**Background**
Data centres need more copper network ports on servers with an OCP NIC 3.0 small form factor bay. The product is a network card with four 10/100/1000 Mbit/s RJ45 ports. Technicians fit and swap it by hand from the aisle. It then runs continuously. It is a middle-priced product, at 100,000 a year.

**Goals**
- Four ports to IEC 60603-7, also for screened plugs, with link and traffic lights visible from the front.
- Swapping without tools. Nothing may come loose, and starting the fastening takes under 5 N of push.
- Withstand a 50 N pull and a 70 N push by hand at the faceplate.
- At most 6 W and 120 g.
- Controller case below 100 °C in 35 °C host air, which enters at the connector end at 1.5 m/s.
- 1500 V isolation between cables and circuits.

**Constraints**
- Board: 115 x 76 mm, 1.57 ± 0.13 mm thick, with an SFF-TA-1002 4C+ edge of 168 contacts. Its bare side edges run in the bay's rails.
- Parts on the board may rise 11.5 mm above it and 2 mm below it.
- At the faceplate, the bay's roof is 14 mm above the board's underside and its floor 3 mm below. The gap must be closed electrically on all four sides.
- The chassis offers one M3 thread, 42.3 mm from the card's centre line and 0.8 mm above the board's underside. The chassis face there lies 1.6 mm ahead of the board's front edge.
- Nothing may stand more than 20 mm out from that face.
- Plastics that hold live contacts or cover the solder side must be V-0.
- The maker assembles electronics and has small metal and plastic parts tooled. Its line reflows one side of a board only, and has no welding station.

## Design

Positions are in millimetres: x runs back from the board's front edge, y from the centre line, and z up from the board's underside.

**What the bay and the hand demand**

The bay fixes the board, its edge and the thread. What remains is to fit four ports under a 14 mm roof, cool the controller in 11.5 mm of height, close the gap round the faceplate, and carry 50 N out and 70 N in from a hand to the board.

**1. Hang the jack in the board**

A row of four ports with its shield is 12.7 mm high. Standing on the board it would reach 1.57 + 12.7 = 14.3 mm, through the roof. So the board gets a cutout 13 mm deep and 58.2 mm wide, and the 57.7 mm wide jack hangs in it from z = -0.8 to 11.9. Only its rear stands on the board, located by two pegs.

The ports are 13.97 mm apart, with the latch upward. One glass-filled nylon housing holds all four. Behind each port sit an insert with eight contacts and a bought magnetics module, rated for 1500 V. Light pipes carry the light of two LEDs a port to the face, so the LEDs, which aren't in the model yet, can be reflowed with the other parts.

**2. Contacts that fit under the plug**

A straight cantilever would have to fit into the short space behind the plug. I fold the contact into a hairpin in a well of the port's floor instead. This gives a 7 mm leg and a 5 mm ramp in 0.35 mm phosphor bronze. Each tip is preloaded against the roof of its own slot, so all eight start at one height. I estimate 1.2 N on each blade, still to be tested. About 1 mm of unbroken plastic parts the hairpins from the earthed metal below.

**3. A shield in two pieces, without welding**

The housing has to go in before the shield is closed. A front sleeve slides on from ahead, and a rear cover drops on from above. Bent tabs lock them. Both are 0.25 mm nickel-plated brass, which springs and solders.

Eighteen tabs on the sleeve touch the faceplate. Those above and below are pressed down 0.17 mm. With 5.4 mm from root to crest, each gives 110,000 x 1.8 x 0.25³ x 0.17 / (4 x 5.4³) = 0.8 N.

**4. Fins for 4.4 W**

I choose a 17 mm square controller of 4.4 W; the whole card takes 5.2 W. A flat plate of 73 x 44.65 mm has 33 cm² on top. At a cautious 12 W/m²K it would run 4.4 / (12 x 0.0033) = 111 K above the air, which fails.

Ten fins, 6.3 mm above a 2 mm base, bring the fin sides and channel floors to 117 cm², and the rise to 31 K. The pad, 1.2 mm thick when squeezed and of 3 W/mK, adds 4.4 x 0.0012 / (3 x 0.000289) = 6 K. With the air's own warming I expect about 80 °C.

Four standoffs hold the sink 3 mm off the board. The chip is 1.8 mm high, so the 1.5 mm pad is squeezed by a fifth.

**5. A folded steel faceplate**

The bracket is one piece of 1 mm steel, yielding at 310 MPa. Its top plate, cheeks and bottom plate surround the jack, and side walls come down to a foot on each side of the board. Each of two M2 screws clamps the board between a raised boss below and a tapped foot above. The thread is 1.8 mm long, 4.5 pitches.

The pull tab sits on a cheek 6.3 mm wide. Taken as a beam free to turn at its ends, the cheek sees 50 x 14.1 / 4 = 176 Nmm. Beside the 2.4 mm screw hole its section modulus is 3.9 x 1² / 6 = 0.65 mm³, so the stress is 271 MPa. The 70 N push is spread over the tab's 9.6 mm foot and gives about 250 MPa.

**6. Thin springs towards the bay**

Conductive foam would rub and tear as the card slides, so I use arched spring fingers. Those on the top and bottom plates stand 1.9 mm proud, and the bay presses them down by 0.9 to 1.0 mm. At 0.05 mm thick, all 24 should drag with about 6 N. Stock of 0.1 mm would be eight times as stiff, and its drag of nearly 50 N would use up the whole pull. Two separate fingers serve the sides.

**7. Separate the grip from the screw**

Pulling the card out by its thumbscrew would save a part, but the knob's lip holds the ferrule's flange by only 0.25 mm a side. A pull tab takes the hand loads instead, and the lip only keeps the screw captive.

The thumbscrew floats about 0.3 mm to find its thread, and travels 4.6 mm. Its steel head then lands on the steel ferrule, so clamping force bypasses the plastic knob. The spring has 0.35 mm wire, seven active coils and a free length of 15 mm. Its rate is 70,000 x 0.35⁴ / (8 x 4.15³ x 7) = 0.26 N/mm. Squeezed to 6.8 mm it pushes back with 2.2 N.

**How 100,000 a year shapes the parts**

- **Board:** eight layers, hard gold fingers, all reflowed parts on top.
- **Bracket and shields:** progressive dies, then nickel. Each has one sheet thickness, and the shields' locking tabs stay flat until fitted.
- **EMI springs and contacts:** blanked and formed on a multi-slide. The contacts get gold on the ramp only.
- **Housing, light pipes, pull tab:** injection moulded. The housing is cored from front and rear, with half a degree of draft.
- **Inserts and knob:** moulded round their metal. The steel shuts on the contacts' straight legs.
- **Heat sink:** extruded, sawn, drilled and black anodised.
- **Ferrule:** turned from bar. **Spring:** coiled. **Thumbscrew:** cold-headed, with rolled thread and knurl.
- **Insulator, pad, label:** die-cut.
- **Bought:** controller, magnetics, standoffs, rivets and screws.

**Order of assembly**

1. Mould the inserts round their contacts and slide them into the housing from behind. Add magnetics and light pipes.
2. Slide on the front shield and bend its keepers down. Drop on the rear shield and bend its claws in.
3. Reflow the board, set the jack on its pegs, and solder its leads from below.
4. Stick on insulator and label.
5. Swage the standoffs into the heat sink, add the pad, and screw the sink down from below.
6. Press the ferrule into the bracket, add spring and thumbscrew, and roll the knob's skirt in under the flange.
7. Screw on the pull tab, rivet the side fingers, and clip on the strips, rear hooks first.
8. Slide the bracket over the jack, fit its two screws, and test every port.

**Check against the brief**

- **Board and edge:** sizes met; 115 x 76 x 1.57 mm, 168 fingers. The label ends 0.4 mm from a side edge that should run bare in its rail, and must be narrowed or put elsewhere, as the jack leaves it only 1.1 mm to move inward.
- **Height on the board:** met; the sink's top is 11.3 mm above it, and the lowest screw head 1.9 mm below.
- **Ports, screened plugs and lights:** sizes met; contact force to be tested.
- **Swap:** met; no tools, nothing loose, 2.2 N of push.
- **50 N pull, 70 N push:** met at the cheek by calculation, 271 MPa against 310; the joints to the board are to be tested.
- **Standing out:** met; 16.5 mm with the thumbscrew undone.
- **Power and mass:** power met, 5.2 W; mass not shown. The drawn parts come to about 110 g, and copper, solder and small parts must still be added up against 120 g.
- **Controller below 100 °C:** to be tested; about 80 °C expected if the air gets out.
- **1500 V:** to be tested.
- **Gap closed on four sides:** roof and floor met; the side fingers reach 36.9 mm from the centre line and must be tested in the bay. The buyer has yet to give its width there, and they must be formed to press on it.
- **V-0 plastics:** met for housing, inserts and insulator; to be confirmed for the bought magnetics, which hold the contacts' tails.
- **One-sided reflow, no welding:** met.
- **Cost:** not costed.

**Trade-offs I accept**

- The faceplate is nearly closed. It has two 2.8 mm vents, and the rest of the air leaves round the jack. The vents open 15 mm² of the 874 mm² above the board, so 1.5 m/s can't be counted on at the fins. This one stays open: the flow must be worked out, and vents added or another outlet agreed with the buyer. The thermal test must use the real bay.
- The bracket's slot is 1.67 mm high. A board at the 1.70 mm limit has to spring it open by 0.03 mm.
- The pull tab is 32 mm off centre, so the rails must keep the card straight as it leaves the socket.

design.py (build123d, millimetres) builds the pieces and their assembly, and ends with product, the parts list, where each made piece names the folder of its shop programs. Its other words: bodies: what moves as one, the first standing still; joins: how the copies of a body hold; joints: a tree, each at 0 in the pose drawn; stops: copies that meet at the end of a range; springs: their two ends; order: each copy with the way it comes from, and how far; show: about six seconds of the product at work; stands: false if it is held, hung or bolted down; mounted: what a wall, door or bench holds; set: formed after fitting; part_of: the larger machine; yearly: how many are made in a year; spec: the ratings, loads, sizes and flows of such a product; tools: tool points with their payload.

FILE: design.py
"""Quad-port gigabit network card, OCP NIC 3.0 small form factor.

x runs from the board's front edge to its fingers; z = 0 is the board's underside.
"""
from math import radians, tan

from build123d import *


DRAFT = 0.5
SLOPE = tan(radians(DRAFT))
SIDES = (1, -1)
PLAY = 0.2  # round a moulding; half of it where the moulding is located

# Board: OCP NIC 3.0 SFF, with the SFF-TA-1002 4C+ edge
BOARD_L, BOARD_W, BOARD_T = 115, 76, 1.57
CUTOUT_L, CUTOUT_W = 13, 58.2  # the jack hangs in it
NOTCH_X, NOTCH_L, NOTCH_D = 83.2, 3.7, 3
PRONG_L, PRONG_W = 3.2, 2.4
EDGE_SLOTS = [(-32.9, 2.6, 6.5), (-20.55, 2.3, 7.4), (-0.15, 1.8, 7.4), (12.05, 2.9, 7.4), (32.9, 2.6, 6.5)]  # y, width, depth
FINGER_GROUPS = [(-26.65, 14), (-10.2, 28), (5.7, 14), (22.55, 28)]  # y, fingers a face
FINGER_PITCH, FINGER_L = 0.6, 3.3
BEVEL, BEVEL_L = 20, 0.8
FIRST_MATE, MATE_STEP = BEVEL_L + 0.1, 0.4  # ground begins behind the bevel, power a step later, presence two
ROUTER_R = 0.5
TOOL_HOLES, TOOL_HOLE_D = [(103.4, 32.9), (15.6, -32.3)], 2.4
JUMPERS = [((39, -22.8), (39, -24.1)), ((76.5, -17.7), (79, -17.7)), ((81.8, -17.7), (84.3, -17.7))]
PIN_HOLE_D = 0.7
M2, M2_CLEAR, M2_HEAD_CLEAR = 2, 2.4, 4.8
LABEL_AT, LABEL_L, LABEL_W, LABEL_T = (26, 33.9), 12.7, 7.4, 0.1
INSULATOR_X, INSULATOR_L, INSULATOR_W, INSULATOR_T = 68, 78, 69.6, 0.25  # it begins behind the jack's leads

# Heat sink and controller
SINK_AT, SINK_L, SINK_H, SINK_BASE = (69.5, 7), 73, 8.3, 2
FINS, FIN_T, FIN_PITCH, FIN_R = 10, 1, 4.85, 0.4
SINK_W = (FINS - 1) * FIN_PITCH + FIN_T
SINK_GAP = 3
POSTS = [(i * 26, j * (FINS - 2) * FIN_PITCH / 2) for i in SIDES for j in SIDES]
POST_D, POST_HOLE_D, POST_HEAD_D, POST_HEAD_H, POST_THREAD_L = 3.8, 2.7, 3.3, 0.3, 2.95  # swaged standoffs
CHIP_W, CHIP_H, PAD_T, CHIP_WATTS = 17, 1.8, 1.5, 4.4  # the pad is squeezed by a fifth
SINK_SCREWS = [(SINK_AT[0] + x, SINK_AT[1] + y) for x, y in POSTS]

# Bracket
SHEET, BEND_R = 1, 0.5
FRONT, REAR, HALF_W, BOTTOM, TOP = -1.3, 11.7, 35.5, -2, 13.1
OPENING_W, OPENING_X = 58.4, 1
SEAM_W = 1  # each cheek carries its half of the bottom plate
VENT_Y, VENT_W, VENTS_Z = -32.3, 2.8, (5.2, 9)  # on the other cheek the pull tab takes their place
LIP_X, LIP_W, LIP_STEP, LIP_ROOT, LIP_ANGLE = -2.7, 56.4, 0.35, 0.3, 15
EAR_Y, EAR_Z, EAR_D, EAR_STEP, EAR_HOLE_D = -42.3, 0.8, 9.6, 1.3, 5.2
NECK_Z, NECK_H, NECK_Y = (TOP + BOTTOM) / 2, 11.6, -38.5  # the web that carries the ear
WINDOW_X, WINDOW_L, WINDOW_W = 3.4, 2.4, 4.3
WALL_WINDOW_X, WALL_WINDOW_L, WALL_WINDOW_H = 2.9, 3.4, 5.2
FOOT_X, FOOT_Y, FOOT_L, FOOT_TIP, COLLAR_H = 7.6, 31.5, 6.4, 29.2, 0.8
BOSS_D, BOSS_H, BRACKET_SCREW_L = M2_CLEAR + 2 * SHEET, 0.9, 5
BOSS_TOP = BOTTOM + SHEET + BOSS_H
RIVET_X, RIVET_Z, RIVET_D, RIVET_HEAD_D, RIVET_HEAD_H = 8.5, 7.5, 2, 3.6, 0.4
BRACKET_SCREWS = [(FOOT_X, s * FOOT_Y) for s in SIDES]

# EMI springs
LEAF_T, LEAF_R = 0.1, 0.4
STRIP_T = 0.05  # finger stock
STRIP_PITCH, STRIP_SLIT, STRIP_TAB_W = 4.75, 0.45, 4
TOP_FINGERS = 13
BOTTOM_FINGERS = 11
STRIP_FRONT, STRIP_CREST, STRIP_REAR = 4.2, 8.5, 13
STRIP_KNEE, STRIP_H, CREST_R = 0.6, 2.25, 4
SPINE_X, SPINE_W = 5.7, 1.1
HOOK_L, REAR_HOOK_L = 1.5, 2  # under the plate
REAR_HOOK_DROP = 0.06  # its tip pinches the plate, and its bend guides the bracket onto the jack
LAND_X = STRIP_REAR - 0.3  # the plate's edge under a strip
SIDE_FINGER_W, SIDE_FINGER_CREST, SIDE_FINGER_H = 4.6, 2.6, 2.9

# Pull tab
TAB_Y, TAB_Z = 32.1, (TOP + BOTTOM) / 2
TAB_L, TAB_T, TAB_H = 16, 4, 9.6
GRIP_L, GRIP_FLARE, GRIP_T, GRIP_H = 1.4, 1.6, 6, 11.6
PEG_D, PEG_Z, PILOT_D, PILOT_L = 1.5, 3.3, 1.6, 6

# Captive thumbscrew, M3, measured outward from the ear
SCREW_D, SCREW_PITCH, THREAD_L, TRAVEL = 3, 0.5, 7, 4.6
KNOB_D, KNOB_FROM, KNOB_TO, RIBS = 9.8, 5.8, 15.5, 16
HEAD_D, HEAD_H = 5.6, 3.3
CROSS_L, CROSS_W, CROSS_DEPTH, CORE_D, CORE_TIP_D = 3.2, 0.8, 1.6, 2.5, 0.9  # for a PH1 driver; straight wings
POINT_D, POINT_L, FLOAT = 1.8, 1, 0.3  # the screw finds a nut that lies aside
FERRULE_D = 6
FLANGE_D, FERRULE_BORE, LEDGE_D, LEDGE_Z, SKIRT_H = 7.1, 4.8, 3.7, 0.8, 1
SPRING_D, SPRING_WIRE = 4.5, 0.35
HEAD_Z = KNOB_TO - HEAD_H
FERRULE_H = HEAD_Z - TRAVEL
KNOB_BORE = FLANGE_D + 2 * FLOAT

# Jack: four RJ45 ports to IEC 60603-7, latch upward
PORT_PITCH = 13.97
PORTS = [(i - 1.5) * PORT_PITCH for i in range(4)]
FACE, JACK_REAR, JACK_W, JACK_BOTTOM, JACK_TOP = -5, 27.5, 57.7, -0.8, 11.9
SHIELD_T = 0.25
PORT_W, PORT_H, PORT_FLOOR = 11.9, 6.8, 2.65
PORT_Z = PORT_FLOOR + PORT_H / 2
LATCH_W, LATCH_H, LEVER_W, LEVER_H = 6.3, 8.1, 4.06, 9.2
CATCH_X = FACE + 2.4
STOP_X, WALL_X = CATCH_X + 6.3, CATCH_X + 8.7
POCKET_W, POCKET_Z, FLOOR_X = 12.3, 0.45, 10  # an unbroken floor parts the contacts from the earthed metal below
WELL_X, WELL_W = -3.5, 8.6  # the contacts' bends lie in it, under the port's floor
COMB_BOTTOM, COMB_ROOF, COMB_TOP, COMB_SLOT = 3.4, 4.4, PORT_Z, 0.55  # a slot for each contact's tip
CONTACT_PITCH, CONTACT_W, CONTACT_T, CONTACT_R = 1.02, 0.45, 0.35, 0.7
CONTACT_Z, CONTACT_TAIL, CONTACT_LEAD = 1.3, 2.5, 1
CONTACT_LEG, CONTACT_ARM, CONTACT_RAMP, CONTACT_DIP, CONTACT_KNEE = 7, 1.6, 5, 6, 20
CONTACT_FREE = 9  # the knee is bent so much further than it sits: the tip's preload
HAIRPIN_W, TAPER_X, TAPER_L = 0.7, -1.6, 1  # the contact is wider where it bends most
CONTACTS = [(i - 3.5) * CONTACT_PITCH for i in range(8)]
LEG = CONTACT_Z, CONTACT_Z + CONTACT_T
INSERT_L = 2.4
MODULE_L, MODULE_W, MODULE_TOP, MODULE_NOSE = 16.6, 12, 10, 4
MODULE_X = WALL_X + INSERT_L
HEEL_X = MODULE_X + MODULE_NOSE  # behind it the jack stands on the board
MODULE_PINS = [(21, (i - 3.5) * 1.4) for i in range(8)] + [(17, s * 3.5) for s in SIDES]
JACK_PEGS, JACK_PEG_D, JACK_PEG_END = [(16.5, s * PORT_PITCH) for s in SIDES], 1.4, -1.4  # they enter first
PIPE_Y, PIPE_Z, PIPE_W, PIPE_H, PIPE_FOOT = 5.1, 10.4, 1.6, 1.1, 2.8
PIPES = [port + s * PIPE_Y for port in PORTS for s in SIDES]
PIPE_TOP = PIPE_Z + PIPE_H
LAMP_W, LAMP_H = 1.4, 0.7
LED_X = JACK_REAR - SHIELD_T - PIPE_H / 2 - 0.25
LANCE_X, LANCE_Y, SIDE_LANCE_Z = -3.8, 4.8, 5.5
LANCE_L, LANCE_W, LANCE_CREST = 7.2, 1.8, 5.4  # spring tabs, with one crest for the bow
LANCE_PRESS, SIDE_LANCE_H = 0.17, 0.7  # how far the plates press them down; a cheek meets its tab short of the crest
SCREEN_W, SCREEN_L, SCREEN_CREST, SCREEN_GAP, SCREEN_ROOM = 2, 5.7, 4.7, 11.3, 13  # springs for a screened plug (IEC 60603-7-1)
FLAP_W, RETURN_W, RETURN_X, CORNER_R = 52.4, 2.35, 10.3, 1  # the shield's underside
KEEPER_X, KEEPER_L, KEEPER_W, KEEPER_TAB_W, KEEPER_DROP = 22.7, 2.1, 3.3, 2.3, 1.6
LAP_L, DIMPLE_X, DIMPLE_D, DIMPLE_H = 2.5, 26, 0.5, 0.35
DIMPLES = [-25.6, -PORT_PITCH, 0, PORT_PITCH, 25.6]
CLAW_X, CLAW_Z, CLAW_W, CLAW_DEPTH = JACK_REAR - LAP_L - 0.7, 6, 2, 0.65
TAIL_W, TAIL_HOLE_D, PIN_END = 1, 1.3, -0.9  # solder tails
SIDE_TAILS = [(x, s * (JACK_W - SHIELD_T) / 2) for x in (16, 22.4) for s in SIDES]
REAR_TAILS = [(JACK_REAR - SHIELD_T / 2, y) for y in (-PORT_PITCH, 0, PORT_PITCH)]

LOW = (Align.CENTER, Align.CENTER, Align.MIN)
HIGH = (Align.CENTER, Align.CENTER, Align.MAX)
BASE = (Align.CENTER, Align.MIN)


def band(points, t, r):
    """Section of bent sheet about a centre line; r is the inside radius, or one for each bend."""
    radii = r if isinstance(r, list) else [r] * (len(points) - 2)
    with BuildSketch() as section:
        with BuildLine():
            FilletPolyline(points, radius=[each + t / 2 for each in radii])
        trace(line_width=t)
    return section.sketch


def block(x, y, z):
    """A box between two values on each axis."""
    corner = Location([min(span) for span in (x, y, z)])
    return Solid.make_box(*(abs(b - a) for a, b in (x, y, z))).moved(corner)


def about(middle, width):
    return middle - width / 2, middle + width / 2


def board_outline():
    with BuildSketch() as outline:
        Rectangle(BOARD_L, BOARD_W, align=(Align.MIN, Align.CENTER))
        for s in SIDES:
            y = s * BOARD_W / 2
            prong = [(BOARD_L - PRONG_L, y), (BOARD_L, y - s * PRONG_W), (BOARD_L, y)]
            Polygon(prong[::s], align=None, mode=Mode.SUBTRACT)
            with Locations((NOTCH_X, y)):
                Rectangle(NOTCH_L, 2 * NOTCH_D, mode=Mode.SUBTRACT)
        Rectangle(2 * CUTOUT_L, CUTOUT_W, mode=Mode.SUBTRACT)
        for y, width, depth in EDGE_SLOTS:
            with Locations((BOARD_L, y)):
                if abs(y) < CUTOUT_W / 2:  # key slots end round
                    SlotOverall(2 * depth, width, mode=Mode.SUBTRACT)
                else:
                    Rectangle(2 * depth, width, mode=Mode.SUBTRACT)
        keys = lambda v: BOARD_L / 2 < v.X < BOARD_L and abs(v.Y) < CUTOUT_W / 2
        fillet([v for v in outline.vertices() if not keys(v)], ROUTER_R)
    return outline.sketch


def make_board():
    pins = [(x, port + y) for port in PORTS for x, y in MODULE_PINS] + [at for pair in JUMPERS for at in pair]
    holes = [(TOOL_HOLE_D, TOOL_HOLES), (M2_CLEAR, SINK_SCREWS + BRACKET_SCREWS),
             (PIN_HOLE_D, pins), (TAIL_HOLE_D, SIDE_TAILS + REAR_TAILS), (JACK_PEG_D + PLAY / 2, JACK_PEGS)]
    drop = BEVEL_L * tan(radians(BEVEL))
    with BuildPart() as board:
        with BuildSketch():
            add(board_outline())
            for d, places in holes:
                with Locations(places):
                    Circle(d / 2, mode=Mode.SUBTRACT)
        extrude(amount=BOARD_T)
        with BuildSketch(Plane.XZ):  # bevel of the finger tabs
            Polygon((BOARD_L - BEVEL_L, 0), (BOARD_L, 0), (BOARD_L, drop), align=None)
            Polygon((BOARD_L - BEVEL_L, BOARD_T), (BOARD_L, BOARD_T - drop), (BOARD_L, BOARD_T), align=None)
        extrude(amount=EDGE_SLOTS[-1][0], both=True, mode=Mode.SUBTRACT)
    return board.part


def make_insulator():
    with BuildPart() as sheet:
        with BuildSketch():
            with Locations((INSULATOR_X, 0)):
                RectangleRounded(INSULATOR_L, INSULATOR_W, 1)
            with Locations(SINK_SCREWS):
                Circle(M2_HEAD_CLEAR / 2, mode=Mode.SUBTRACT)
        extrude(amount=INSULATOR_T)
    return sheet.part


def make_label():
    with BuildPart() as label:
        with BuildSketch():
            RectangleRounded(LABEL_L, LABEL_W, 0.6)
        extrude(amount=LABEL_T)
    return label.part


def make_controller():
    with BuildPart() as chip:
        Box(CHIP_W, CHIP_W, CHIP_H, align=LOW)
    return chip.part


def make_thermal_pad():
    with BuildPart() as pad:
        with BuildSketch():
            RectangleRounded(CHIP_W, CHIP_W, 1)
        extrude(amount=PAD_T)
    return pad.part


def sink_section():
    with BuildSketch() as section:
        Rectangle(SINK_W, SINK_BASE, align=BASE)
        with GridLocations(FIN_PITCH, 0, FINS, 1):
            Rectangle(FIN_T, SINK_H, align=BASE)
        fillet(section.vertices(), FIN_R)
    return section.sketch


def make_heat_sink():
    with BuildPart() as sink:
        with BuildSketch(Plane.YZ):
            add(sink_section())
        extrude(amount=SINK_L / 2, both=True)
        with Locations(POSTS):
            Hole(POST_HOLE_D / 2)
    return sink.part


def make_standoff():
    """Its shoulder sets the gap under the sink; its spigot is riveted over between the fins."""
    height = SINK_GAP + SINK_BASE
    with BuildPart() as post:
        Cylinder(POST_D / 2, SINK_GAP, align=LOW)
        Cylinder(POST_HOLE_D / 2 - 0.05, height, align=LOW)
        with Locations((0, 0, height)):
            Cylinder(POST_HEAD_D / 2, POST_HEAD_H, align=LOW)
        Cylinder(M2 / 2, POST_THREAD_L, align=LOW, mode=Mode.SUBTRACT)
    return post.part


def strip_tabs(fingers):
    """Every second finger of an EMI strip hooks through a window of the bracket."""
    return [(i - (fingers - 1) / 2) * STRIP_PITCH for i in range(0, fingers, 2)]


def make_bracket():
    mid, zone = SHEET / 2, SHEET + BEND_R
    top, front, wall = TOP - mid, FRONT + mid, HALF_W - mid
    with BuildPart() as bracket:
        with BuildSketch(Plane.XZ):  # top plate, cheeks and bottom plate
            add(band([(REAR, top), (front, top), (front, BOTTOM + mid), (REAR, BOTTOM + mid)], SHEET, BEND_R))
        extrude(amount=HALF_W, both=True)
        add(block((FRONT, OPENING_X), about(0, OPENING_W), (BOTTOM, TOP)), mode=Mode.SUBTRACT)
        with BuildSketch(Plane.XZ):  # lip, stepped up over the jack's spring tabs
            knee = LIP_ROOT - LIP_STEP / tan(radians(LIP_ANGLE))
            add(band([(OPENING_X, top), (LIP_ROOT, top), (knee, top + LIP_STEP), (LIP_X, top + LIP_STEP)], SHEET, BEND_R))
        extrude(amount=LIP_W / 2, both=True)
        add(block((LIP_ROOT, OPENING_X), about(0, LIP_W), (BOTTOM, BOTTOM + SHEET)))  # land for the lower tabs

        for s in SIDES:  # side walls, each with a foot on the board
            add(block((FRONT, REAR), (s * (HALF_W - zone), s * HALF_W), (TOP - zone, TOP)), mode=Mode.SUBTRACT)
            with BuildSketch(Plane.YZ.offset(FRONT + zone)):
                line = [(FOOT_Y, top), (wall, top), (wall, BOARD_T + mid), (FOOT_TIP, BOARD_T + mid)]
                add(band([(s * y, z) for y, z in line], SHEET, BEND_R))
            extrude(amount=REAR - FRONT - zone, dir=(1, 0, 0))
        toe, heel = about(FOOT_X, FOOT_L)
        with BuildSketch(Plane.XZ):
            low = BOARD_T + zone
            Polygon((FRONT + zone, 0), (toe, 0), (toe, low + mid), (FRONT + zone, low + mid), align=None)
            Polygon((heel, 0), (REAR, 0), (REAR, RIVET_Z - 1), (heel, low + mid), align=None)
            with Locations((WALL_WINDOW_X, RIVET_Z)):
                RectangleRounded(WALL_WINDOW_L, WALL_WINDOW_H, mid)
            with Locations((RIVET_X, RIVET_Z)):
                Circle(RIVET_D / 2 + 0.05)
        extrude(amount=HALF_W, both=True, mode=Mode.SUBTRACT)

        ear, root = front - EAR_STEP, -HALF_W - mid  # the ear steps forward to lie on the chassis
        with BuildSketch(Plane.XY.offset(NECK_Z)):
            add(band([(front, -HALF_W), (front, root), (ear, root - EAR_STEP), (ear, EAR_Y)], SHEET, BEND_R))
        extrude(amount=NECK_H / 2, both=True)
        with BuildSketch(Plane.YZ.offset(ear)):
            with Locations((EAR_Y, EAR_Z)):
                Circle(EAR_D / 2)
        extrude(amount=mid, both=True)
        with BuildSketch(Plane.YZ.offset(FRONT + SHEET)):
            with Locations((EAR_Y, EAR_Z)):
                Circle(EAR_HOLE_D / 2)
            shoulder = NECK_Z + NECK_H / 2
            Polygon((EAR_Y, EAR_Z + EAR_D / 2), (NECK_Y, shoulder), (EAR_Y, shoulder), align=None)
            with Locations((TAB_Y, TAB_Z)):
                Circle(M2_CLEAR / 2)
                with GridLocations(0, 2 * PEG_Z, 1, 2):
                    Circle(PEG_D / 2 + 0.1)
            with Locations([(VENT_Y, z) for z in VENTS_Z]):
                RectangleRounded(VENT_W, VENT_W, mid)
        extrude(amount=-SHEET - EAR_STEP, mode=Mode.SUBTRACT)

        for z, fingers in ((top, TOP_FINGERS), (BOTTOM + mid, BOTTOM_FINGERS)):  # seats of the EMI strips
            add(block((REAR, LAND_X), about(0, fingers * STRIP_PITCH - 1), about(z, SHEET)))
            with BuildSketch(Plane.XY.offset(z)):
                with Locations([(WINDOW_X, y) for y in strip_tabs(fingers)]):
                    RectangleRounded(WINDOW_L, WINDOW_W, mid)
            extrude(amount=mid, both=True, mode=Mode.SUBTRACT)
        add(block((FRONT, LAND_X), about(0, SEAM_W), (BOTTOM, 0)), mode=Mode.SUBTRACT)
        for z, mode in ((BOSS_TOP, Mode.ADD), (BOSS_TOP - SHEET, Mode.SUBTRACT)):  # each screw clamps boss, board and foot
            with Locations([(x, y, z) for x, y in BRACKET_SCREWS]):
                Cone(BOSS_D / 2 + BOSS_H, BOSS_D / 2, BOSS_H, align=HIGH, mode=mode)
        with Locations([(x, y, BOARD_T) for x, y in BRACKET_SCREWS]):  # tapped collars, 4.5 pitches with the foot
            Cylinder((M2 + SHEET) / 2, SHEET + COLLAR_H, align=LOW)
            Cylinder(M2 / 2, SHEET + COLLAR_H, align=LOW, mode=Mode.SUBTRACT)
            Cylinder(M2_CLEAR / 2, BOARD_T - BOTTOM, align=HIGH, mode=Mode.SUBTRACT)
    return bracket.part


def make_emi_strip(fingers):
    """Arched fingers on a spine, whose rear ends pinch the plate's edge; z = 0 is the plate's outer face."""
    hook, length = -SHEET - STRIP_T / 2, fingers * STRIP_PITCH - STRIP_SLIT
    heel = STRIP_H - STRIP_H * (STRIP_REAR - STRIP_CREST) / (LAND_X - STRIP_CREST) + STRIP_T / 4
    line = [(WINDOW_X + WINDOW_L / 2 + HOOK_L, hook), (STRIP_FRONT, hook), (STRIP_FRONT, STRIP_KNEE),
            (STRIP_CREST, STRIP_H), (STRIP_REAR, heel), (STRIP_REAR, hook - REAR_HOOK_DROP), (LAND_X - REAR_HOOK_L, hook)]
    with BuildPart() as strip:
        with BuildSketch(Plane.XZ):
            add(band(line, STRIP_T, [LEAF_R, LEAF_R, CREST_R, LEAF_R, LEAF_R]))
        extrude(amount=length / 2, both=True)
        with BuildSketch():  # between its tabs the front edge stands on the plate
            Rectangle(2 * STRIP_CREST, length)
            with Locations([(0, y) for y in strip_tabs(fingers)]):
                Rectangle(2 * STRIP_CREST, STRIP_TAB_W, mode=Mode.SUBTRACT)
        extrude(amount=-2 * SHEET, mode=Mode.SUBTRACT)
        with BuildSketch():
            with GridLocations(0, STRIP_PITCH, 1, fingers - 1):
                Rectangle(2 * STRIP_REAR + 1, STRIP_SLIT)
            with Locations((SPINE_X, 0)):
                Rectangle(SPINE_W, length, mode=Mode.SUBTRACT)
        extrude(amount=STRIP_H, both=True, mode=Mode.SUBTRACT)
    return strip.part


def make_side_finger():
    """y = 0 is the inside of the bracket's wall; the crest stands out through its window."""
    y = -LEAF_T / 2
    start, end = about(WALL_WINDOW_X, WALL_WINDOW_L - 0.7)
    with BuildPart() as finger:
        with BuildSketch():
            add(band([(RIVET_X + 2.4, y), (end, y), (SIDE_FINGER_CREST, SIDE_FINGER_H), (start, SHEET / 2)], LEAF_T, LEAF_R))
        extrude(amount=SIDE_FINGER_W / 2, both=True)
        with BuildSketch(Plane.XZ):
            with Locations((RIVET_X, 0)):
                Circle(RIVET_D / 2 + 0.05)
        extrude(amount=LEAF_T, mode=Mode.SUBTRACT)
    return finger.part

def make_rivet():
    grip = SHEET + LEAF_T
    with BuildPart() as rivet:
        Cylinder(RIVET_HEAD_D / 2, RIVET_HEAD_H, align=LOW)
        fillet(rivet.edges().sort_by(Axis.Z)[-1], 0.3)
        Cylinder(RIVET_D / 2, grip, align=HIGH)
        with Locations((0, 0, -grip)):
            Cylinder(0.75 * RIVET_D, RIVET_HEAD_H, align=HIGH)
    return rivet.part


def make_pull_tab():
    """Stands along z on the bracket's cheek."""
    neck = TAB_L - GRIP_L - GRIP_FLARE
    with BuildPart() as tab:
        with BuildSketch():
            RectangleRounded(TAB_H, TAB_T, 0.5)
        extrude(amount=neck)
        with BuildSketch(Plane.XY.offset(neck)):
            RectangleRounded(TAB_H, TAB_T, 0.5)
        with BuildSketch(Plane.XY.offset(neck + GRIP_FLARE)):
            RectangleRounded(GRIP_H, GRIP_T, 0.5)
        loft()
        extrude(tab.faces().sort_by(Axis.Z)[-1], GRIP_L)
        fillet(tab.edges().group_by(Axis.Z)[-1], 0.4)
        for s in SIDES:  # finger hollows
            with BuildSketch(Plane.XZ.offset(s * TAB_T / 2)):
                with Locations((0, (PILOT_L + 1 + neck) / 2)):
                    RectangleRounded(TAB_H - 2.6, neck - PILOT_L - 1.4, 1)
            extrude(amount=-s * 1.1, taper=5, mode=Mode.SUBTRACT)
        with GridLocations(2 * PEG_Z, 0, 2, 1):
            Cylinder(PEG_D / 2, SHEET, align=HIGH)
        Cylinder(PILOT_D / 2, PILOT_L, align=LOW, mode=Mode.SUBTRACT)
    return tab.part


def make_ferrule():
    shank, neck = EAR_HOLE_D / 2 + 0.04, KNOB_FROM + SKIRT_H  # the knurled shank is pressed into the ear
    with BuildPart() as ferrule:
        with BuildSketch(Plane.XZ):
            Polygon((LEDGE_D / 2, -SHEET), (shank, -SHEET), (shank, 0), (FERRULE_D / 2, 0), (FERRULE_D / 2, neck),
                    (FLANGE_D / 2, neck), (FLANGE_D / 2, FERRULE_H), (FERRULE_BORE / 2, FERRULE_H),
                    (FERRULE_BORE / 2, LEDGE_Z), (LEDGE_D / 2, LEDGE_Z), align=None)
        revolve(axis=Axis.Z)
    return ferrule.part


def cross_recess():
    with BuildSketch() as cross:
        Rectangle(CROSS_L, CROSS_W)
        Rectangle(CROSS_W, CROSS_L)
    return cross.sketch


def make_thumbscrew():
    r, floor = SCREW_D / 2, KNOB_TO - CROSS_DEPTH
    with BuildPart() as screw:
        with BuildSketch(Plane.XZ):  # point, shank, knurled head, and the cone of its recess
            Polygon((0, -SHEET), (POINT_D / 2, -SHEET), (r, POINT_L - SHEET), (r, HEAD_Z), (HEAD_D / 2, HEAD_Z),
                    (HEAD_D / 2, KNOB_TO), (CORE_D / 2, KNOB_TO), (CORE_TIP_D / 2, floor), (0, floor), align=None)
        revolve(axis=Axis.Z)
        with BuildSketch(Plane.XY.offset(KNOB_TO)):
            add(cross_recess())
        extrude(amount=-CROSS_DEPTH, mode=Mode.SUBTRACT)
    return screw.part


def make_knob(formed=True):
    """Moulded with a straight skirt, which is then rolled in under the ferrule's flange."""
    r, bore, lip = KNOB_D / 2, KNOB_BORE / 2, FERRULE_D / 2 + FLOAT
    shoulder, length = KNOB_FROM + SKIRT_H, KNOB_TO - KNOB_FROM
    if formed:
        skirt = [(bore, shoulder), (lip, shoulder), (lip, KNOB_FROM), (r - 0.7, KNOB_FROM), (r, KNOB_FROM + 0.7)]
    else:
        skirt = [(bore, KNOB_FROM), (r, KNOB_FROM)]
    with BuildPart() as knob:
        with BuildSketch(Plane.XZ):
            Polygon(*skirt, (r - length * SLOPE, KNOB_TO - 0.6), (r - 0.7, KNOB_TO), (HEAD_D / 2, KNOB_TO),
                    (HEAD_D / 2, HEAD_Z), (bore - (HEAD_Z - KNOB_FROM) * SLOPE, HEAD_Z), align=None)
        revolve(axis=Axis.Z)
        with Locations((0, 0, KNOB_FROM)), PolarLocations(r + 0.35, RIBS, 180 / RIBS):
            Cone(0.6, 0.6 + 2 * length * SLOPE, length, align=LOW, mode=Mode.SUBTRACT)
    return knob.part


def make_spring():
    with BuildPart() as spring:
        Cylinder(SPRING_D / 2, HEAD_Z - LEDGE_Z, align=LOW)
        Hole(SPRING_D / 2 - SPRING_WIRE)
    return spring.part


def port_mouth(more=0):
    """The RJ45 opening: the plug's body, and two steps for its latch."""
    with BuildSketch() as mouth:
        with Locations([(y, PORT_FLOOR - more) for y in PORTS]):
            for w, h in ((PORT_W, PORT_H), (LATCH_W, LATCH_H), (LEVER_W, LEVER_H)):
                Rectangle(w + 2 * more, h + 2 * more, align=BASE)
    return mouth.sketch


def plug_cavities():
    with BuildPart() as cavities:
        with BuildSketch(Plane.YZ.offset(FACE)):
            add(port_mouth(0.05))
        extrude(amount=CATCH_X - FACE, taper=DRAFT)
        for width, height, depth in ((PORT_W + 0.1, PORT_H + 0.1, STOP_X - FACE), (SCREEN_ROOM, SCREEN_W + 2 * PLAY, SCREEN_L + 0.5)):
            with BuildSketch(Plane.YZ.offset(FACE)):
                with Locations([(y, PORT_Z) for y in PORTS]):
                    Rectangle(width, height)
            extrude(amount=depth, taper=DRAFT)
    return cavities.part


def rear_cores():
    """Cored from behind: the contacts' well and comb, room for the latch, and the light pipes' channels."""
    slots = [port + y for port in PORTS for y in CONTACTS]
    rooms = [(WELL_X, PORTS, WELL_W, POCKET_Z + (WALL_X - WELL_X) * SLOPE, COMB_BOTTOM),
             (STOP_X - 0.1, slots, COMB_SLOT, PORT_FLOOR, COMB_ROOF),
             (CATCH_X, PORTS, LATCH_W, COMB_TOP, JACK_TOP),
             (FACE + SHIELD_T, PIPES, PIPE_W + PLAY / 2, PIPE_Z, JACK_TOP)]
    with BuildPart() as cores:
        for x, places, width, low, high in rooms:
            with BuildSketch(Plane.YZ.offset(x)):
                with Locations([(y, low) for y in places]):
                    Rectangle(width, high - low, align=BASE)
            extrude(amount=WALL_X - x, taper=-DRAFT)
    return cores.part


def make_jack_housing():
    width, bottom, top = JACK_W - 2 * SHIELD_T, JACK_BOTTOM + SHIELD_T, JACK_TOP - SHIELD_T
    front, back = FACE + SHIELD_T - WALL_X, JACK_REAR - SHIELD_T - WALL_X
    parting = Plane.YZ.offset(WALL_X)
    with BuildPart() as housing:
        for length in (front, back):
            with BuildSketch(parting) as section:
                with Locations((0, bottom)):
                    Rectangle(width, top - bottom, align=BASE)
                fillet(section.vertices().group_by(Axis.Y)[0], CORNER_R + 0.1)
                fillet(section.vertices().group_by(Axis.Y)[-1], 0.4)
            extrude(amount=length, taper=DRAFT)
        chamfer(housing.faces().sort_by(Axis.X)[0].edges(), 0.15)
        with BuildSketch(Plane.YZ.offset(HEEL_X)):  # its rear stands on the board
            with Locations((0, BOARD_T)):
                Rectangle(JACK_W, top, align=(Align.CENTER, Align.MAX))
        extrude(amount=back, taper=-DRAFT, mode=Mode.SUBTRACT)
        with BuildSketch(parting):  # pockets for inserts and magnetics, which the shield roofs
            with Locations([(y, POCKET_Z) for y in PORTS]):
                Rectangle(POCKET_W, JACK_TOP, align=BASE)
        extrude(amount=back, taper=-DRAFT, mode=Mode.SUBTRACT)
        add([block((FLOOR_X, HEEL_X), about(y, POCKET_W), (JACK_BOTTOM, BOARD_T)) for y in PORTS], mode=Mode.SUBTRACT)
        add(plug_cavities(), mode=Mode.SUBTRACT)
        add(rear_cores(), mode=Mode.SUBTRACT)
        for s in SIDES:  # room for the rear shield's claws
            add(block((CLAW_X, JACK_REAR), (s * (JACK_W / 2 - CLAW_DEPTH - 0.05), s * JACK_W), about(CLAW_Z, CLAW_W + 2 * PLAY)), mode=Mode.SUBTRACT)
        with Locations([(x, y, JACK_PEG_END) for x, y in JACK_PEGS]):
            Cylinder(JACK_PEG_D / 2, PORT_FLOOR - JACK_PEG_END, align=LOW)
        chamfer(housing.edges().group_by(Axis.Z)[0], 0.35)
    return housing.part


def make_contact():
    """A hairpin under the port's floor, and a ramp whose tip presses on the comb's roof; a latched plug meets it at 18 degrees with 1.2 N."""
    r, z = CONTACT_R + CONTACT_T / 2, CONTACT_Z + CONTACT_T / 2
    with BuildPart() as contact:
        with BuildSketch(Plane.XZ):
            with BuildLine():
                run = Line((MODULE_X + CONTACT_TAIL, z), (WALL_X - CONTACT_LEAD, z))
                for turn, length in ((CONTACT_DIP, CONTACT_LEG), (-180 - CONTACT_DIP, CONTACT_ARM), (CONTACT_KNEE, CONTACT_RAMP)):
                    bend = JernArc(run @ 1, run % 1, r, turn)
                    run = Line(bend @ 1, bend @ 1 + (bend % 1) * length)
            trace(line_width=CONTACT_T)
        extrude(amount=HAIRPIN_W / 2, both=True)
        with BuildSketch(Plane.XY.offset(LEG[1] + CONTACT_T)):  # the ramp is narrowed for the plug's slots
            Polygon((TAPER_X, HAIRPIN_W / 2), (TAPER_X + TAPER_L, CONTACT_W / 2), (WALL_X, CONTACT_W / 2), (WALL_X, HAIRPIN_W / 2), align=None)
            mirror(about=Plane.XZ)
        extrude(amount=PORT_H, mode=Mode.SUBTRACT)
    return contact.part


def make_insert():
    with BuildPart() as insert:
        for height in (JACK_TOP - SHIELD_T - PLAY / 2, POCKET_Z):
            with BuildSketch(Plane.XY.offset(CONTACT_Z)):
                with Locations((WALL_X + INSERT_L / 2, 0)):
                    Rectangle(INSERT_L, POCKET_W - PLAY / 2)
            extrude(amount=height - CONTACT_Z, taper=DRAFT)
        add([block((WALL_X, MODULE_X), about(y, HAIRPIN_W), LEG) for y in CONTACTS], mode=Mode.SUBTRACT)
        add([block((WALL_X, MODULE_X), about(s * PIPE_Y, PIPE_W + 2 * PLAY), (PIPE_Z - PLAY, JACK_TOP)) for s in SIDES], mode=Mode.SUBTRACT)
    return insert.part


def make_magnetics():
    with BuildPart() as module:
        add(block((MODULE_X, MODULE_X + MODULE_L), about(0, MODULE_W), (BOARD_T, MODULE_TOP)))
        add(block((MODULE_X, HEEL_X), about(0, MODULE_W), (POCKET_Z, BOARD_T)))
        add(block((MODULE_X, KEEPER_X - PLAY), about(0, LATCH_W), (MODULE_TOP, JACK_TOP - 2 * SHIELD_T)))
        clips = [block((MODULE_X, MODULE_X + CONTACT_TAIL + 0.3), about(y, HAIRPIN_W - 0.03), LEG) for y in CONTACTS]
        add(clips, mode=Mode.SUBTRACT)
        with Locations([(x, y, BOARD_T) for x, y in MODULE_PINS]):
            Cylinder(PIN_HOLE_D / 2 - 0.1, BOARD_T - PIN_END, align=HIGH)
        chamfer(module.edges().group_by(Axis.Z)[0], 0.15)
    return module.part


def make_light_pipe():
    """Rises from an LED on the board, and turns its light forward on a 45 degree face."""
    inner, outer = about(LED_X, PIPE_H)
    tip = FACE + SHIELD_T
    with BuildPart() as pipe:
        with BuildSketch(Plane.XZ):
            Polygon((tip, PIPE_Z), (inner, PIPE_Z), (inner, PIPE_FOOT), (outer, PIPE_FOOT), (outer, PIPE_Z),
                    (inner, PIPE_TOP), (tip, PIPE_TOP), align=None)
        extrude(amount=PIPE_W / 2, both=True)
    return pipe.part


def lances():
    """The shield's spring tabs against the bracket: a place on its outside at each root, and the crest's height."""
    top = [Location((LANCE_X, port + s * LANCE_Y, JACK_TOP)) for port in PORTS for s in SIDES]
    bottom = [Location((LANCE_X, port + s * PORT_PITCH / 4, JACK_BOTTOM), (180, 0, 0)) for port in PORTS for s in SIDES]
    sides = [Location((LANCE_X, s * JACK_W / 2, SIDE_LANCE_Z), (-90 * s, 0, 0)) for s in SIDES]
    return [(top, TOP - SHEET - JACK_TOP + LANCE_PRESS), (bottom, JACK_BOTTOM - BOTTOM - SHEET + LANCE_PRESS), (sides, SIDE_LANCE_H)]


def spring_tab(height):
    """A tongue that rises from x = 0 to its crest, and falls again so that nothing snags on its tip."""
    z = -SHIELD_T / 2
    with BuildPart() as tab:
        with BuildSketch(Plane.XZ):
            add(band([(-SHIELD_T, z), (0, z), (LANCE_CREST, z + height), (LANCE_L, z + height / 3)], SHIELD_T, [0.5, 1]))
        extrude(amount=LANCE_W / 2, both=True)
    return tab.part


def screen_spring():
    """Folded from the shield's face into the side of a port; y = 0 is the port's middle."""
    t, mid = SHIELD_T, SHIELD_T / 2
    x, y = FACE + mid, PORT_W / 2 + 0.1 + mid
    with BuildPart() as spring:
        with BuildSketch(Plane.XY):
            add(band([(x, PORT_PITCH / 2), (x, y), (FACE + SCREEN_CREST, SCREEN_GAP / 2 + mid), (FACE + SCREEN_L, y - mid)], t, [t, 1]))
        extrude(amount=SCREEN_W / 2, both=True)
    return spring.part


def set_tab(root, corner, tip, formed):
    """Section of a shield's tab that is bent square after fitting, or still lies flat."""
    bent = band([root, corner, tip], SHIELD_T, SHIELD_T)
    if formed:
        return bent
    with BuildSketch() as flat:
        with BuildLine():
            PolarLine(root, bent.area / SHIELD_T, direction=Vector(corner) - Vector(root))
        trace(line_width=SHIELD_T)
    return flat.sketch


def make_front_shield(formed=True):
    """Slides on from ahead; its keepers are then bent down behind the magnetics."""
    t, mid, zone = SHIELD_T, SHIELD_T / 2, 2 * SHIELD_T
    top, bottom, side, back = JACK_TOP - mid, JACK_BOTTOM + mid, JACK_W / 2 - mid, JACK_REAR - zone
    with BuildPart() as shield:
        with BuildSketch(Plane.YZ.offset(FACE + zone)):  # top, sides, and their returns under the housing
            half = [(side, top), (side, bottom), (JACK_W / 2 - RETURN_W, bottom)]
            add(band([(-y, z) for y, z in half[::-1]] + half, t, [CORNER_R, t, t, CORNER_R]))
        extrude(amount=back - FACE - zone, dir=(1, 0, 0))
        add(block((RETURN_X, back), about(0, JACK_W), (JACK_BOTTOM, BOARD_T)), mode=Mode.SUBTRACT)
        add([block(about(x, TAIL_W), about(y, t), (PIN_END, BOARD_T)) for x, y in SIDE_TAILS])
        add(block((CLAW_X, JACK_REAR - LAP_L), about(0, JACK_W), about(CLAW_Z, CLAW_W + PLAY)), mode=Mode.SUBTRACT)

        with BuildSketch(Plane.XZ):  # face
            add(band([(0, top), (FACE + mid, top), (FACE + mid, 0)], t, t))
        extrude(amount=JACK_W / 2 - zone, both=True)
        add(block((FACE, FACE + t), about(0, JACK_W), (0, JACK_TOP - 2 * zone)))
        with BuildSketch(Plane.XZ):  # bottom flap, whose ears lock behind the returns
            add(band([(FACE + mid, 0), (FACE + mid, bottom), (HEEL_X, bottom)], t, t))
        extrude(amount=FLAP_W / 2, both=True)
        add(block((RETURN_X + PLAY / 2, HEEL_X), about(0, FLAP_W + RETURN_W), about(bottom, t)))
        with BuildSketch(Plane.YZ.offset(FACE)):
            add(port_mouth(0.1))
            with Locations([(y, PORT_Z) for y in PORTS]):
                Rectangle(SCREEN_ROOM + 0.1, SCREEN_W + zone)
            with Locations([(y, PIPE_Z) for y in PIPES]):
                Rectangle(LAMP_W, LAMP_H, align=BASE)
        extrude(amount=zone + t, mode=Mode.SUBTRACT)
        with Locations([Location((0, y, PORT_Z), (turn, 0, 0)) for y in PORTS for turn in (0, 180)]):
            add(screen_spring())

        with BuildSketch(Plane.XY.offset(JACK_TOP)):
            with Locations([(KEEPER_X + KEEPER_L / 2 - t, y) for y in PORTS]):
                Rectangle(KEEPER_L + zone, KEEPER_W)
            with Locations([(DIMPLE_X, y) for y in DIMPLES]):
                Circle(DIMPLE_D / 2 + DIMPLE_H + 0.05)
        extrude(amount=-t, mode=Mode.SUBTRACT)
        with BuildSketch([Plane.XZ.offset(y) for y in PORTS]):
            add(set_tab((KEEPER_X - 1, top), (KEEPER_X + mid, top), (KEEPER_X + mid, top - KEEPER_DROP), formed))
        extrude(amount=KEEPER_TAB_W / 2, both=True)
        for roots, height in lances():
            with Locations(roots):
                add(block((-t, LANCE_L + 0.3), about(0, LANCE_W + zone), (-t, 0)), mode=Mode.SUBTRACT)
                add(spring_tab(height))
    return shield.part


def make_rear_shield(formed=True):
    """Drops on from above; its claws are then bent into the front shield's windows."""
    t, mid = SHIELD_T, SHIELD_T / 2
    back, edge, side, top = JACK_REAR - mid, JACK_REAR - LAP_L, JACK_W / 2 + mid, JACK_TOP + mid
    with BuildPart() as shield:
        with BuildSketch(Plane.XY.offset(BOARD_T)):  # back and side laps
            add(band([(edge, -side), (back, -side), (back, side), (edge, side)], t, t))
        extrude(amount=JACK_TOP - t - BOARD_T, dir=(0, 0, 1))
        with BuildSketch(Plane.XZ):  # top lap
            add(band([(back, BOARD_T), (back, top), (edge, top)], t, t))
        extrude(amount=JACK_W / 2 - t, both=True)
        add([block(about(x, t), about(y, TAIL_W), (PIN_END, BOARD_T)) for x, y in REAR_TAILS])
        for z, mode in ((JACK_TOP, Mode.ADD), (JACK_TOP + t, Mode.SUBTRACT)):  # dimples that locate in the front shield
            with Locations([(DIMPLE_X, y, z) for y in DIMPLES]):
                Cone(DIMPLE_D / 2, DIMPLE_D / 2 + DIMPLE_H, DIMPLE_H, align=HIGH, mode=mode)
        with BuildSketch(Plane.XY.offset(CLAW_Z)):
            x = edge - t - mid - 0.1
            add(set_tab((edge, side), (x, side), (x, JACK_W / 2 - CLAW_DEPTH), formed))
            mirror(about=Plane.XZ)
        extrude(amount=CLAW_W / 2, both=True)
    return shield.part


def make_screw(length, head_d=4, head_h=1.6):
    """M2 with a pan or wafer head, or its thread-forming twin."""
    with BuildPart() as screw:
        Cylinder(head_d / 2, head_h, align=LOW)
        fillet(screw.edges().sort_by(Axis.Z)[-1], head_h / 2)
        Cylinder(M2 / 2, length, align=HIGH)
        chamfer(screw.edges().sort_by(Axis.Z)[0], 0.24)
        with BuildSketch(Plane.XY.offset(head_h)):
            Rectangle(2, 0.5)
            Rectangle(0.5, 2)
        extrude(amount=-0.6 * head_h, mode=Mode.SUBTRACT)
    return screw.part


LIFT = KNOB_D / 2 - EAR_Z
EAR_X = FRONT - EAR_STEP


def at(x=0, y=0, z=0, turn=(0, 0, 0)):
    return Location((x, y, z + LIFT), turn)

if __name__ == "__main__":
    forward, over = (0, -90, 0), (180, 0, 0)
    sink_z = BOARD_T + SINK_GAP
    standoff, screw, contact, insert = make_standoff(), make_screw(4), make_contact(), make_insert()
    magnetics, pipe, side_finger, rivet = make_magnetics(), make_light_pipe(), make_side_finger(), make_rivet()
    assembly = Compound(children=[
        at() * make_board(),  # Board-1
        at(z=-INSULATOR_T) * make_insulator(),  # Insulator-1
        at(*LABEL_AT, BOARD_T) * make_label(),  # Label-1
        at(*SINK_AT, BOARD_T) * make_controller(),  # Controller-1
        at(*SINK_AT, sink_z - PAD_T) * make_thermal_pad(),  # Thermal pad-1
        at(*SINK_AT, sink_z) * make_heat_sink(),  # Heat sink-1
        *[at(x, y, BOARD_T) * standoff for x, y in SINK_SCREWS],  # Standoff
        *[at(x, y, 0, over) * screw for x, y in SINK_SCREWS],  # Sink screw
        *[at(x, y, BOSS_TOP - SHEET, over) * make_screw(BRACKET_SCREW_L, head_h=0.8) for x, y in BRACKET_SCREWS],  # Bracket screw
        at() * make_jack_housing(),  # Jack housing-1
        *[at(y=port + y) * contact for port in PORTS for y in CONTACTS],  # Contact
        *[at(y=port) * insert for port in PORTS],  # Insert
        *[at(y=port) * magnetics for port in PORTS],  # Magnetics
        *[at(y=y) * pipe for y in PIPES],  # Light pipe
        at() * make_front_shield(),  # Front shield-1
        at() * make_rear_shield(),  # Rear shield-1
        at() * make_bracket(),  # Bracket-1
        at(z=TOP) * make_emi_strip(TOP_FINGERS),  # Top EMI strip-1
        at(0, 0, BOTTOM, over) * make_emi_strip(BOTTOM_FINGERS),  # Bottom EMI strip-1
        *[at(0, s * (HALF_W - SHEET), RIVET_Z, (90 - 90 * s, 0, 0)) * side_finger for s in SIDES],  # Side EMI finger
        *[at(RIVET_X, s * HALF_W, RIVET_Z, (-90 * s, 0, 0)) * rivet for s in SIDES],  # Rivet
        at(FRONT, TAB_Y, TAB_Z, forward) * make_pull_tab(),  # Pull tab-1
        at(FRONT + SHEET, TAB_Y, TAB_Z, (0, 90, 0)) * make_screw(6, 3.8),  # Tab screw-1
        at(EAR_X, EAR_Y, EAR_Z, forward) * make_ferrule(),  # Ferrule-1
        at(EAR_X - LEDGE_Z, EAR_Y, EAR_Z, forward) * make_spring(),  # Spring-1
        at(EAR_X, EAR_Y, EAR_Z, forward) * make_thumbscrew(),  # Thumbscrew-1
        at(EAR_X, EAR_Y, EAR_Z, forward) * make_knob(),  # Knob-1
    ])


def copies(name, count, first=1):
    return [f"{name}-{i}" for i in range(first, first + count)]


def made(folder, material, finish, **more):
    return {"folder": folder, "material": material, "finish": finish, **more}


def put(names, way=None, travel=20):
    step = {"put": [names] if isinstance(names, str) else names}
    return {**step, "from": way, "travel": travel} if way else step


def clip_on(strip, z, side):
    """Its rear hooks go round the plate's edge; it is swung down, and its tabs spring into the windows."""
    return {**put(strip, BEHIND), "turn": {"at": [STRIP_REAR, 0, z + LIFT], "axis": [0, side, 0], "angle": 25}}


def on_screw(height):
    return [EAR_X - height, EAR_Y, EAR_Z + LIFT]


ABOVE, BELOW, AHEAD, BEHIND = [0, 0, 1], [0, 0, -1], [-1, 0, 0], [1, 0, 0]
LEAF = "stainless spring steel 301"

product = {
    "name": "Quad-port gigabit OCP NIC 3.0 card",
    "yearly": 100000,
    "part_of": "server",
    "stands": False,
    "mounted": ["Bracket-1"],  # the bay's rails and socket hold the board as well
    "pieces": {
        "Board": made("board", "FR4", "green"),
        "Insulator": made("insulator", "PC V0", "black plastic"),
        "Label": made("label", "PET", "white plastic"),
        "Controller": {"bought": f"quad gigabit Ethernet controller chip, BGA-256 17 x 17, {CHIP_WATTS} W", "finish": "black plastic", "grams": 1.2},
        "Thermal pad": made("thermal_pad", "silicone", "grey rubber"),  # soft, ceramic-filled, 3 W/mK
        "Heat sink": made("heat_sink", "aluminium 6063-T6", "#1b1d24 anodised aluminium"),
        "Standoff": {"bought": "blind swage standoff M2 x 3", "material": "steel", "finish": "blackened steel", "set": True,
                     "threads": [{"male": False, "d": M2, "pitch": 0.4, "from": [0, 0, 0], "to": [0, 0, POST_THREAD_L]}]},
        "Sink screw": {"bought": "ISO7045 M2x4"},  # with a locking patch
        "Bracket screw": {"bought": "wafer head screw M2 x 5 with locking patch", "material": "steel", "finish": "zinc steel",
                          "threads": [{"male": True, "d": M2, "pitch": 0.4, "from": [0, 0, 0], "to": [0, 0, -BRACKET_SCREW_L]}]},
        "Jack housing": made("jack_housing", "PA6-GF30 V0", "black plastic"),
        "Contact": made("contact", "phosphor bronze", "gold", flexible=True),  # C5210 in spring temper
        "Insert": made("insert", "PBT-GF30 V0", "black plastic"),
        "Magnetics": {"bought": "1000BASE-T magnetics module, 4 transformers and chokes, 1500 V", "finish": "black plastic", "grams": 2.5},
        "Light pipe": made("light_pipe", "PC", "clear"),
        "Front shield": made("front_shield", "brass C260", "nickel", flexible=True, set=True),
        "Rear shield": made("rear_shield", "brass C260", "nickel", flexible=True, set=True),
        "Bracket": made("bracket", "steel DC01", "nickel"),  # quarter-hard strip that yields at 310 MPa
        "Top EMI strip": made("top_emi_strip", LEAF, "stainless steel", flexible=True),
        "Bottom EMI strip": made("bottom_emi_strip", LEAF, "stainless steel", flexible=True),
        "Side EMI finger": made("side_emi_finger", LEAF, "stainless steel", flexible=True),
        "Rivet": {"bought": "flat head rivet 2 x 2", "material": "steel", "finish": "nickel", "set": True},
        "Pull tab": made("pull_tab", "PC-ABS V0", "#303136 plastic"),
        "Tab screw": {"bought": "TAPPING 2x6"},
        "Ferrule": made("ferrule", "free-cutting steel 11SMnPb30", "nickel"),
        "Spring": made("spring", "stainless steel 304", "stainless steel"),
        "Thumbscrew": made("thumbscrew", "stainless steel 304", "stainless steel"),
        "Knob": made("knob", "PC-ABS V0", "#303136 plastic", set=True),
    },
    "bodies": {"card": ["Bracket-1"], "thumbscrew": ["Thumbscrew-1", "Knob-1"]},
    "joins": [  # housing and light pipes have none: the shields shut them in, and the housing's pegs stand in the board
        *[[name, "Board-1", "solder"] for name in ["Controller-1", "Front shield-1", "Rear shield-1", *copies("Magnetics", 4)]],
        ["Insulator-1", "Board-1", "glue"], ["Label-1", "Board-1", "glue"], ["Thermal pad-1", "Heat sink-1", "glue"],  # self-adhesive
        *[[name, "Heat sink-1", "stake"] for name in copies("Standoff", 4)],
        *[[f"Insert-{i // 8 + 1}", f"Contact-{i + 1}", "overmould"] for i in range(32)],
        *[[f"Magnetics-{i // 8 + 1}", f"Contact-{i + 1}", "press"] for i in range(32)],  # spring clips in the module
        ["Rear shield-1", "Front shield-1", "stake"],
        ["Top EMI strip-1", "Bracket-1", "snap"], ["Bottom EMI strip-1", "Bracket-1", "snap"],
        *[[name, "Bracket-1", "stake"] for name in copies("Rivet", 2)],
        ["Ferrule-1", "Bracket-1", "press"],
        ["Knob-1", "Thumbscrew-1", "overmould"],
    ],
    "joints": [{"name": "screw", "type": "turn-slide", "on": "card", "moves": "thumbscrew",
                "at": on_screw(0), "axis": BEHIND, "range": [0, TRAVEL]}],  # in the bay, the chassis thread ties slide to turn
    "stops": [{"joint": "screw.slide", "at": 0, "between": ["Knob-1", "Ferrule-1"]},
              {"joint": "screw.slide", "at": TRAVEL, "between": ["Thumbscrew-1", "Ferrule-1"]}],
    "springs": [{"copy": "Spring-1", "from": ["card", on_screw(LEDGE_Z)], "to": ["thumbscrew", on_screw(HEAD_Z)]}],
    "order": [  # inserts and knob are moulded in place, not pushed on
        *[{"group": f"contacts {i + 1}", "steps": [put(copies("Contact", 8, 8 * i + 1)), put(f"Insert-{i + 1}", BEHIND)]} for i in range(4)],
        {"group": "jack", "steps": [
            put("Jack housing-1"),
            *[put(f"@contacts {i + 1}", BEHIND, 30) for i in range(4)],
            put(copies("Magnetics", 4), BEHIND),
            put(copies("Light pipe", 8), BEHIND, 35),
            put("Front shield-1", AHEAD, 35),
            put("Rear shield-1", ABOVE)]},
        {"group": "sink", "steps": [put("Heat sink-1"), put(copies("Standoff", 4), BELOW), put("Thermal pad-1", BELOW)]},
        {"group": "knob", "steps": [put("Thumbscrew-1"), put("Knob-1", AHEAD)]},
        {"group": "faceplate", "steps": [
            put("Bracket-1"),
            put("Ferrule-1", AHEAD), put("Spring-1", AHEAD), put("@knob", AHEAD),
            put("Pull tab-1", AHEAD), put("Tab screw-1", BEHIND),
            put("Side EMI finger-1", [0, -1, 0], 10), put("Rivet-1", [0, 1, 0]),
            put("Side EMI finger-2", [0, 1, 0], 10), put("Rivet-2", [0, -1, 0]),
            clip_on("Top EMI strip-1", TOP - SHEET, 1), clip_on("Bottom EMI strip-1", BOTTOM + SHEET, -1)]},
        put("Board-1"), put("Controller-1", ABOVE), put("@jack", ABOVE),  # the jack is soldered from below, after reflow
        put("Insulator-1", BELOW), put("Label-1", ABOVE),
        put("@sink", ABOVE), put(copies("Sink screw", 4), BELOW),
        put("@faceplate", AHEAD, 25), put(copies("Bracket screw", 2), BELOW),
    ],
    "show": [{"move": {"screw.slide": TRAVEL, "screw.turn": round(360 * TRAVEL / SCREW_PITCH)}, "seconds": 2.5},
             {"light": True, "seconds": 1.5},
             {"move": {"screw.slide": 0, "screw.turn": 0}, "seconds": 2}],
    "spec": {
        "mates": [["Board-1", "OCP NIC"], ["Jack housing-1", "RJ45 jack"], ["Thumbscrew-1", "M3"]],
        "swap": {"pull": AHEAD, "grip": "Pull tab-1", "release": "screw", "tools": False, "undo": ["Thumbscrew-1"]},
        "air": {"in": BEHIND, "watts": 5.2, "rise": 15},
        "volts": 12, "watts": 5.2, "grams": 105,  # the host also gives 3.3 V for the card's identity
        "loads": [{"on": "Pull tab-1", "newtons": 50, "way": AHEAD}, {"on": "Pull tab-1", "newtons": 70, "way": BEHIND}],
    },
}
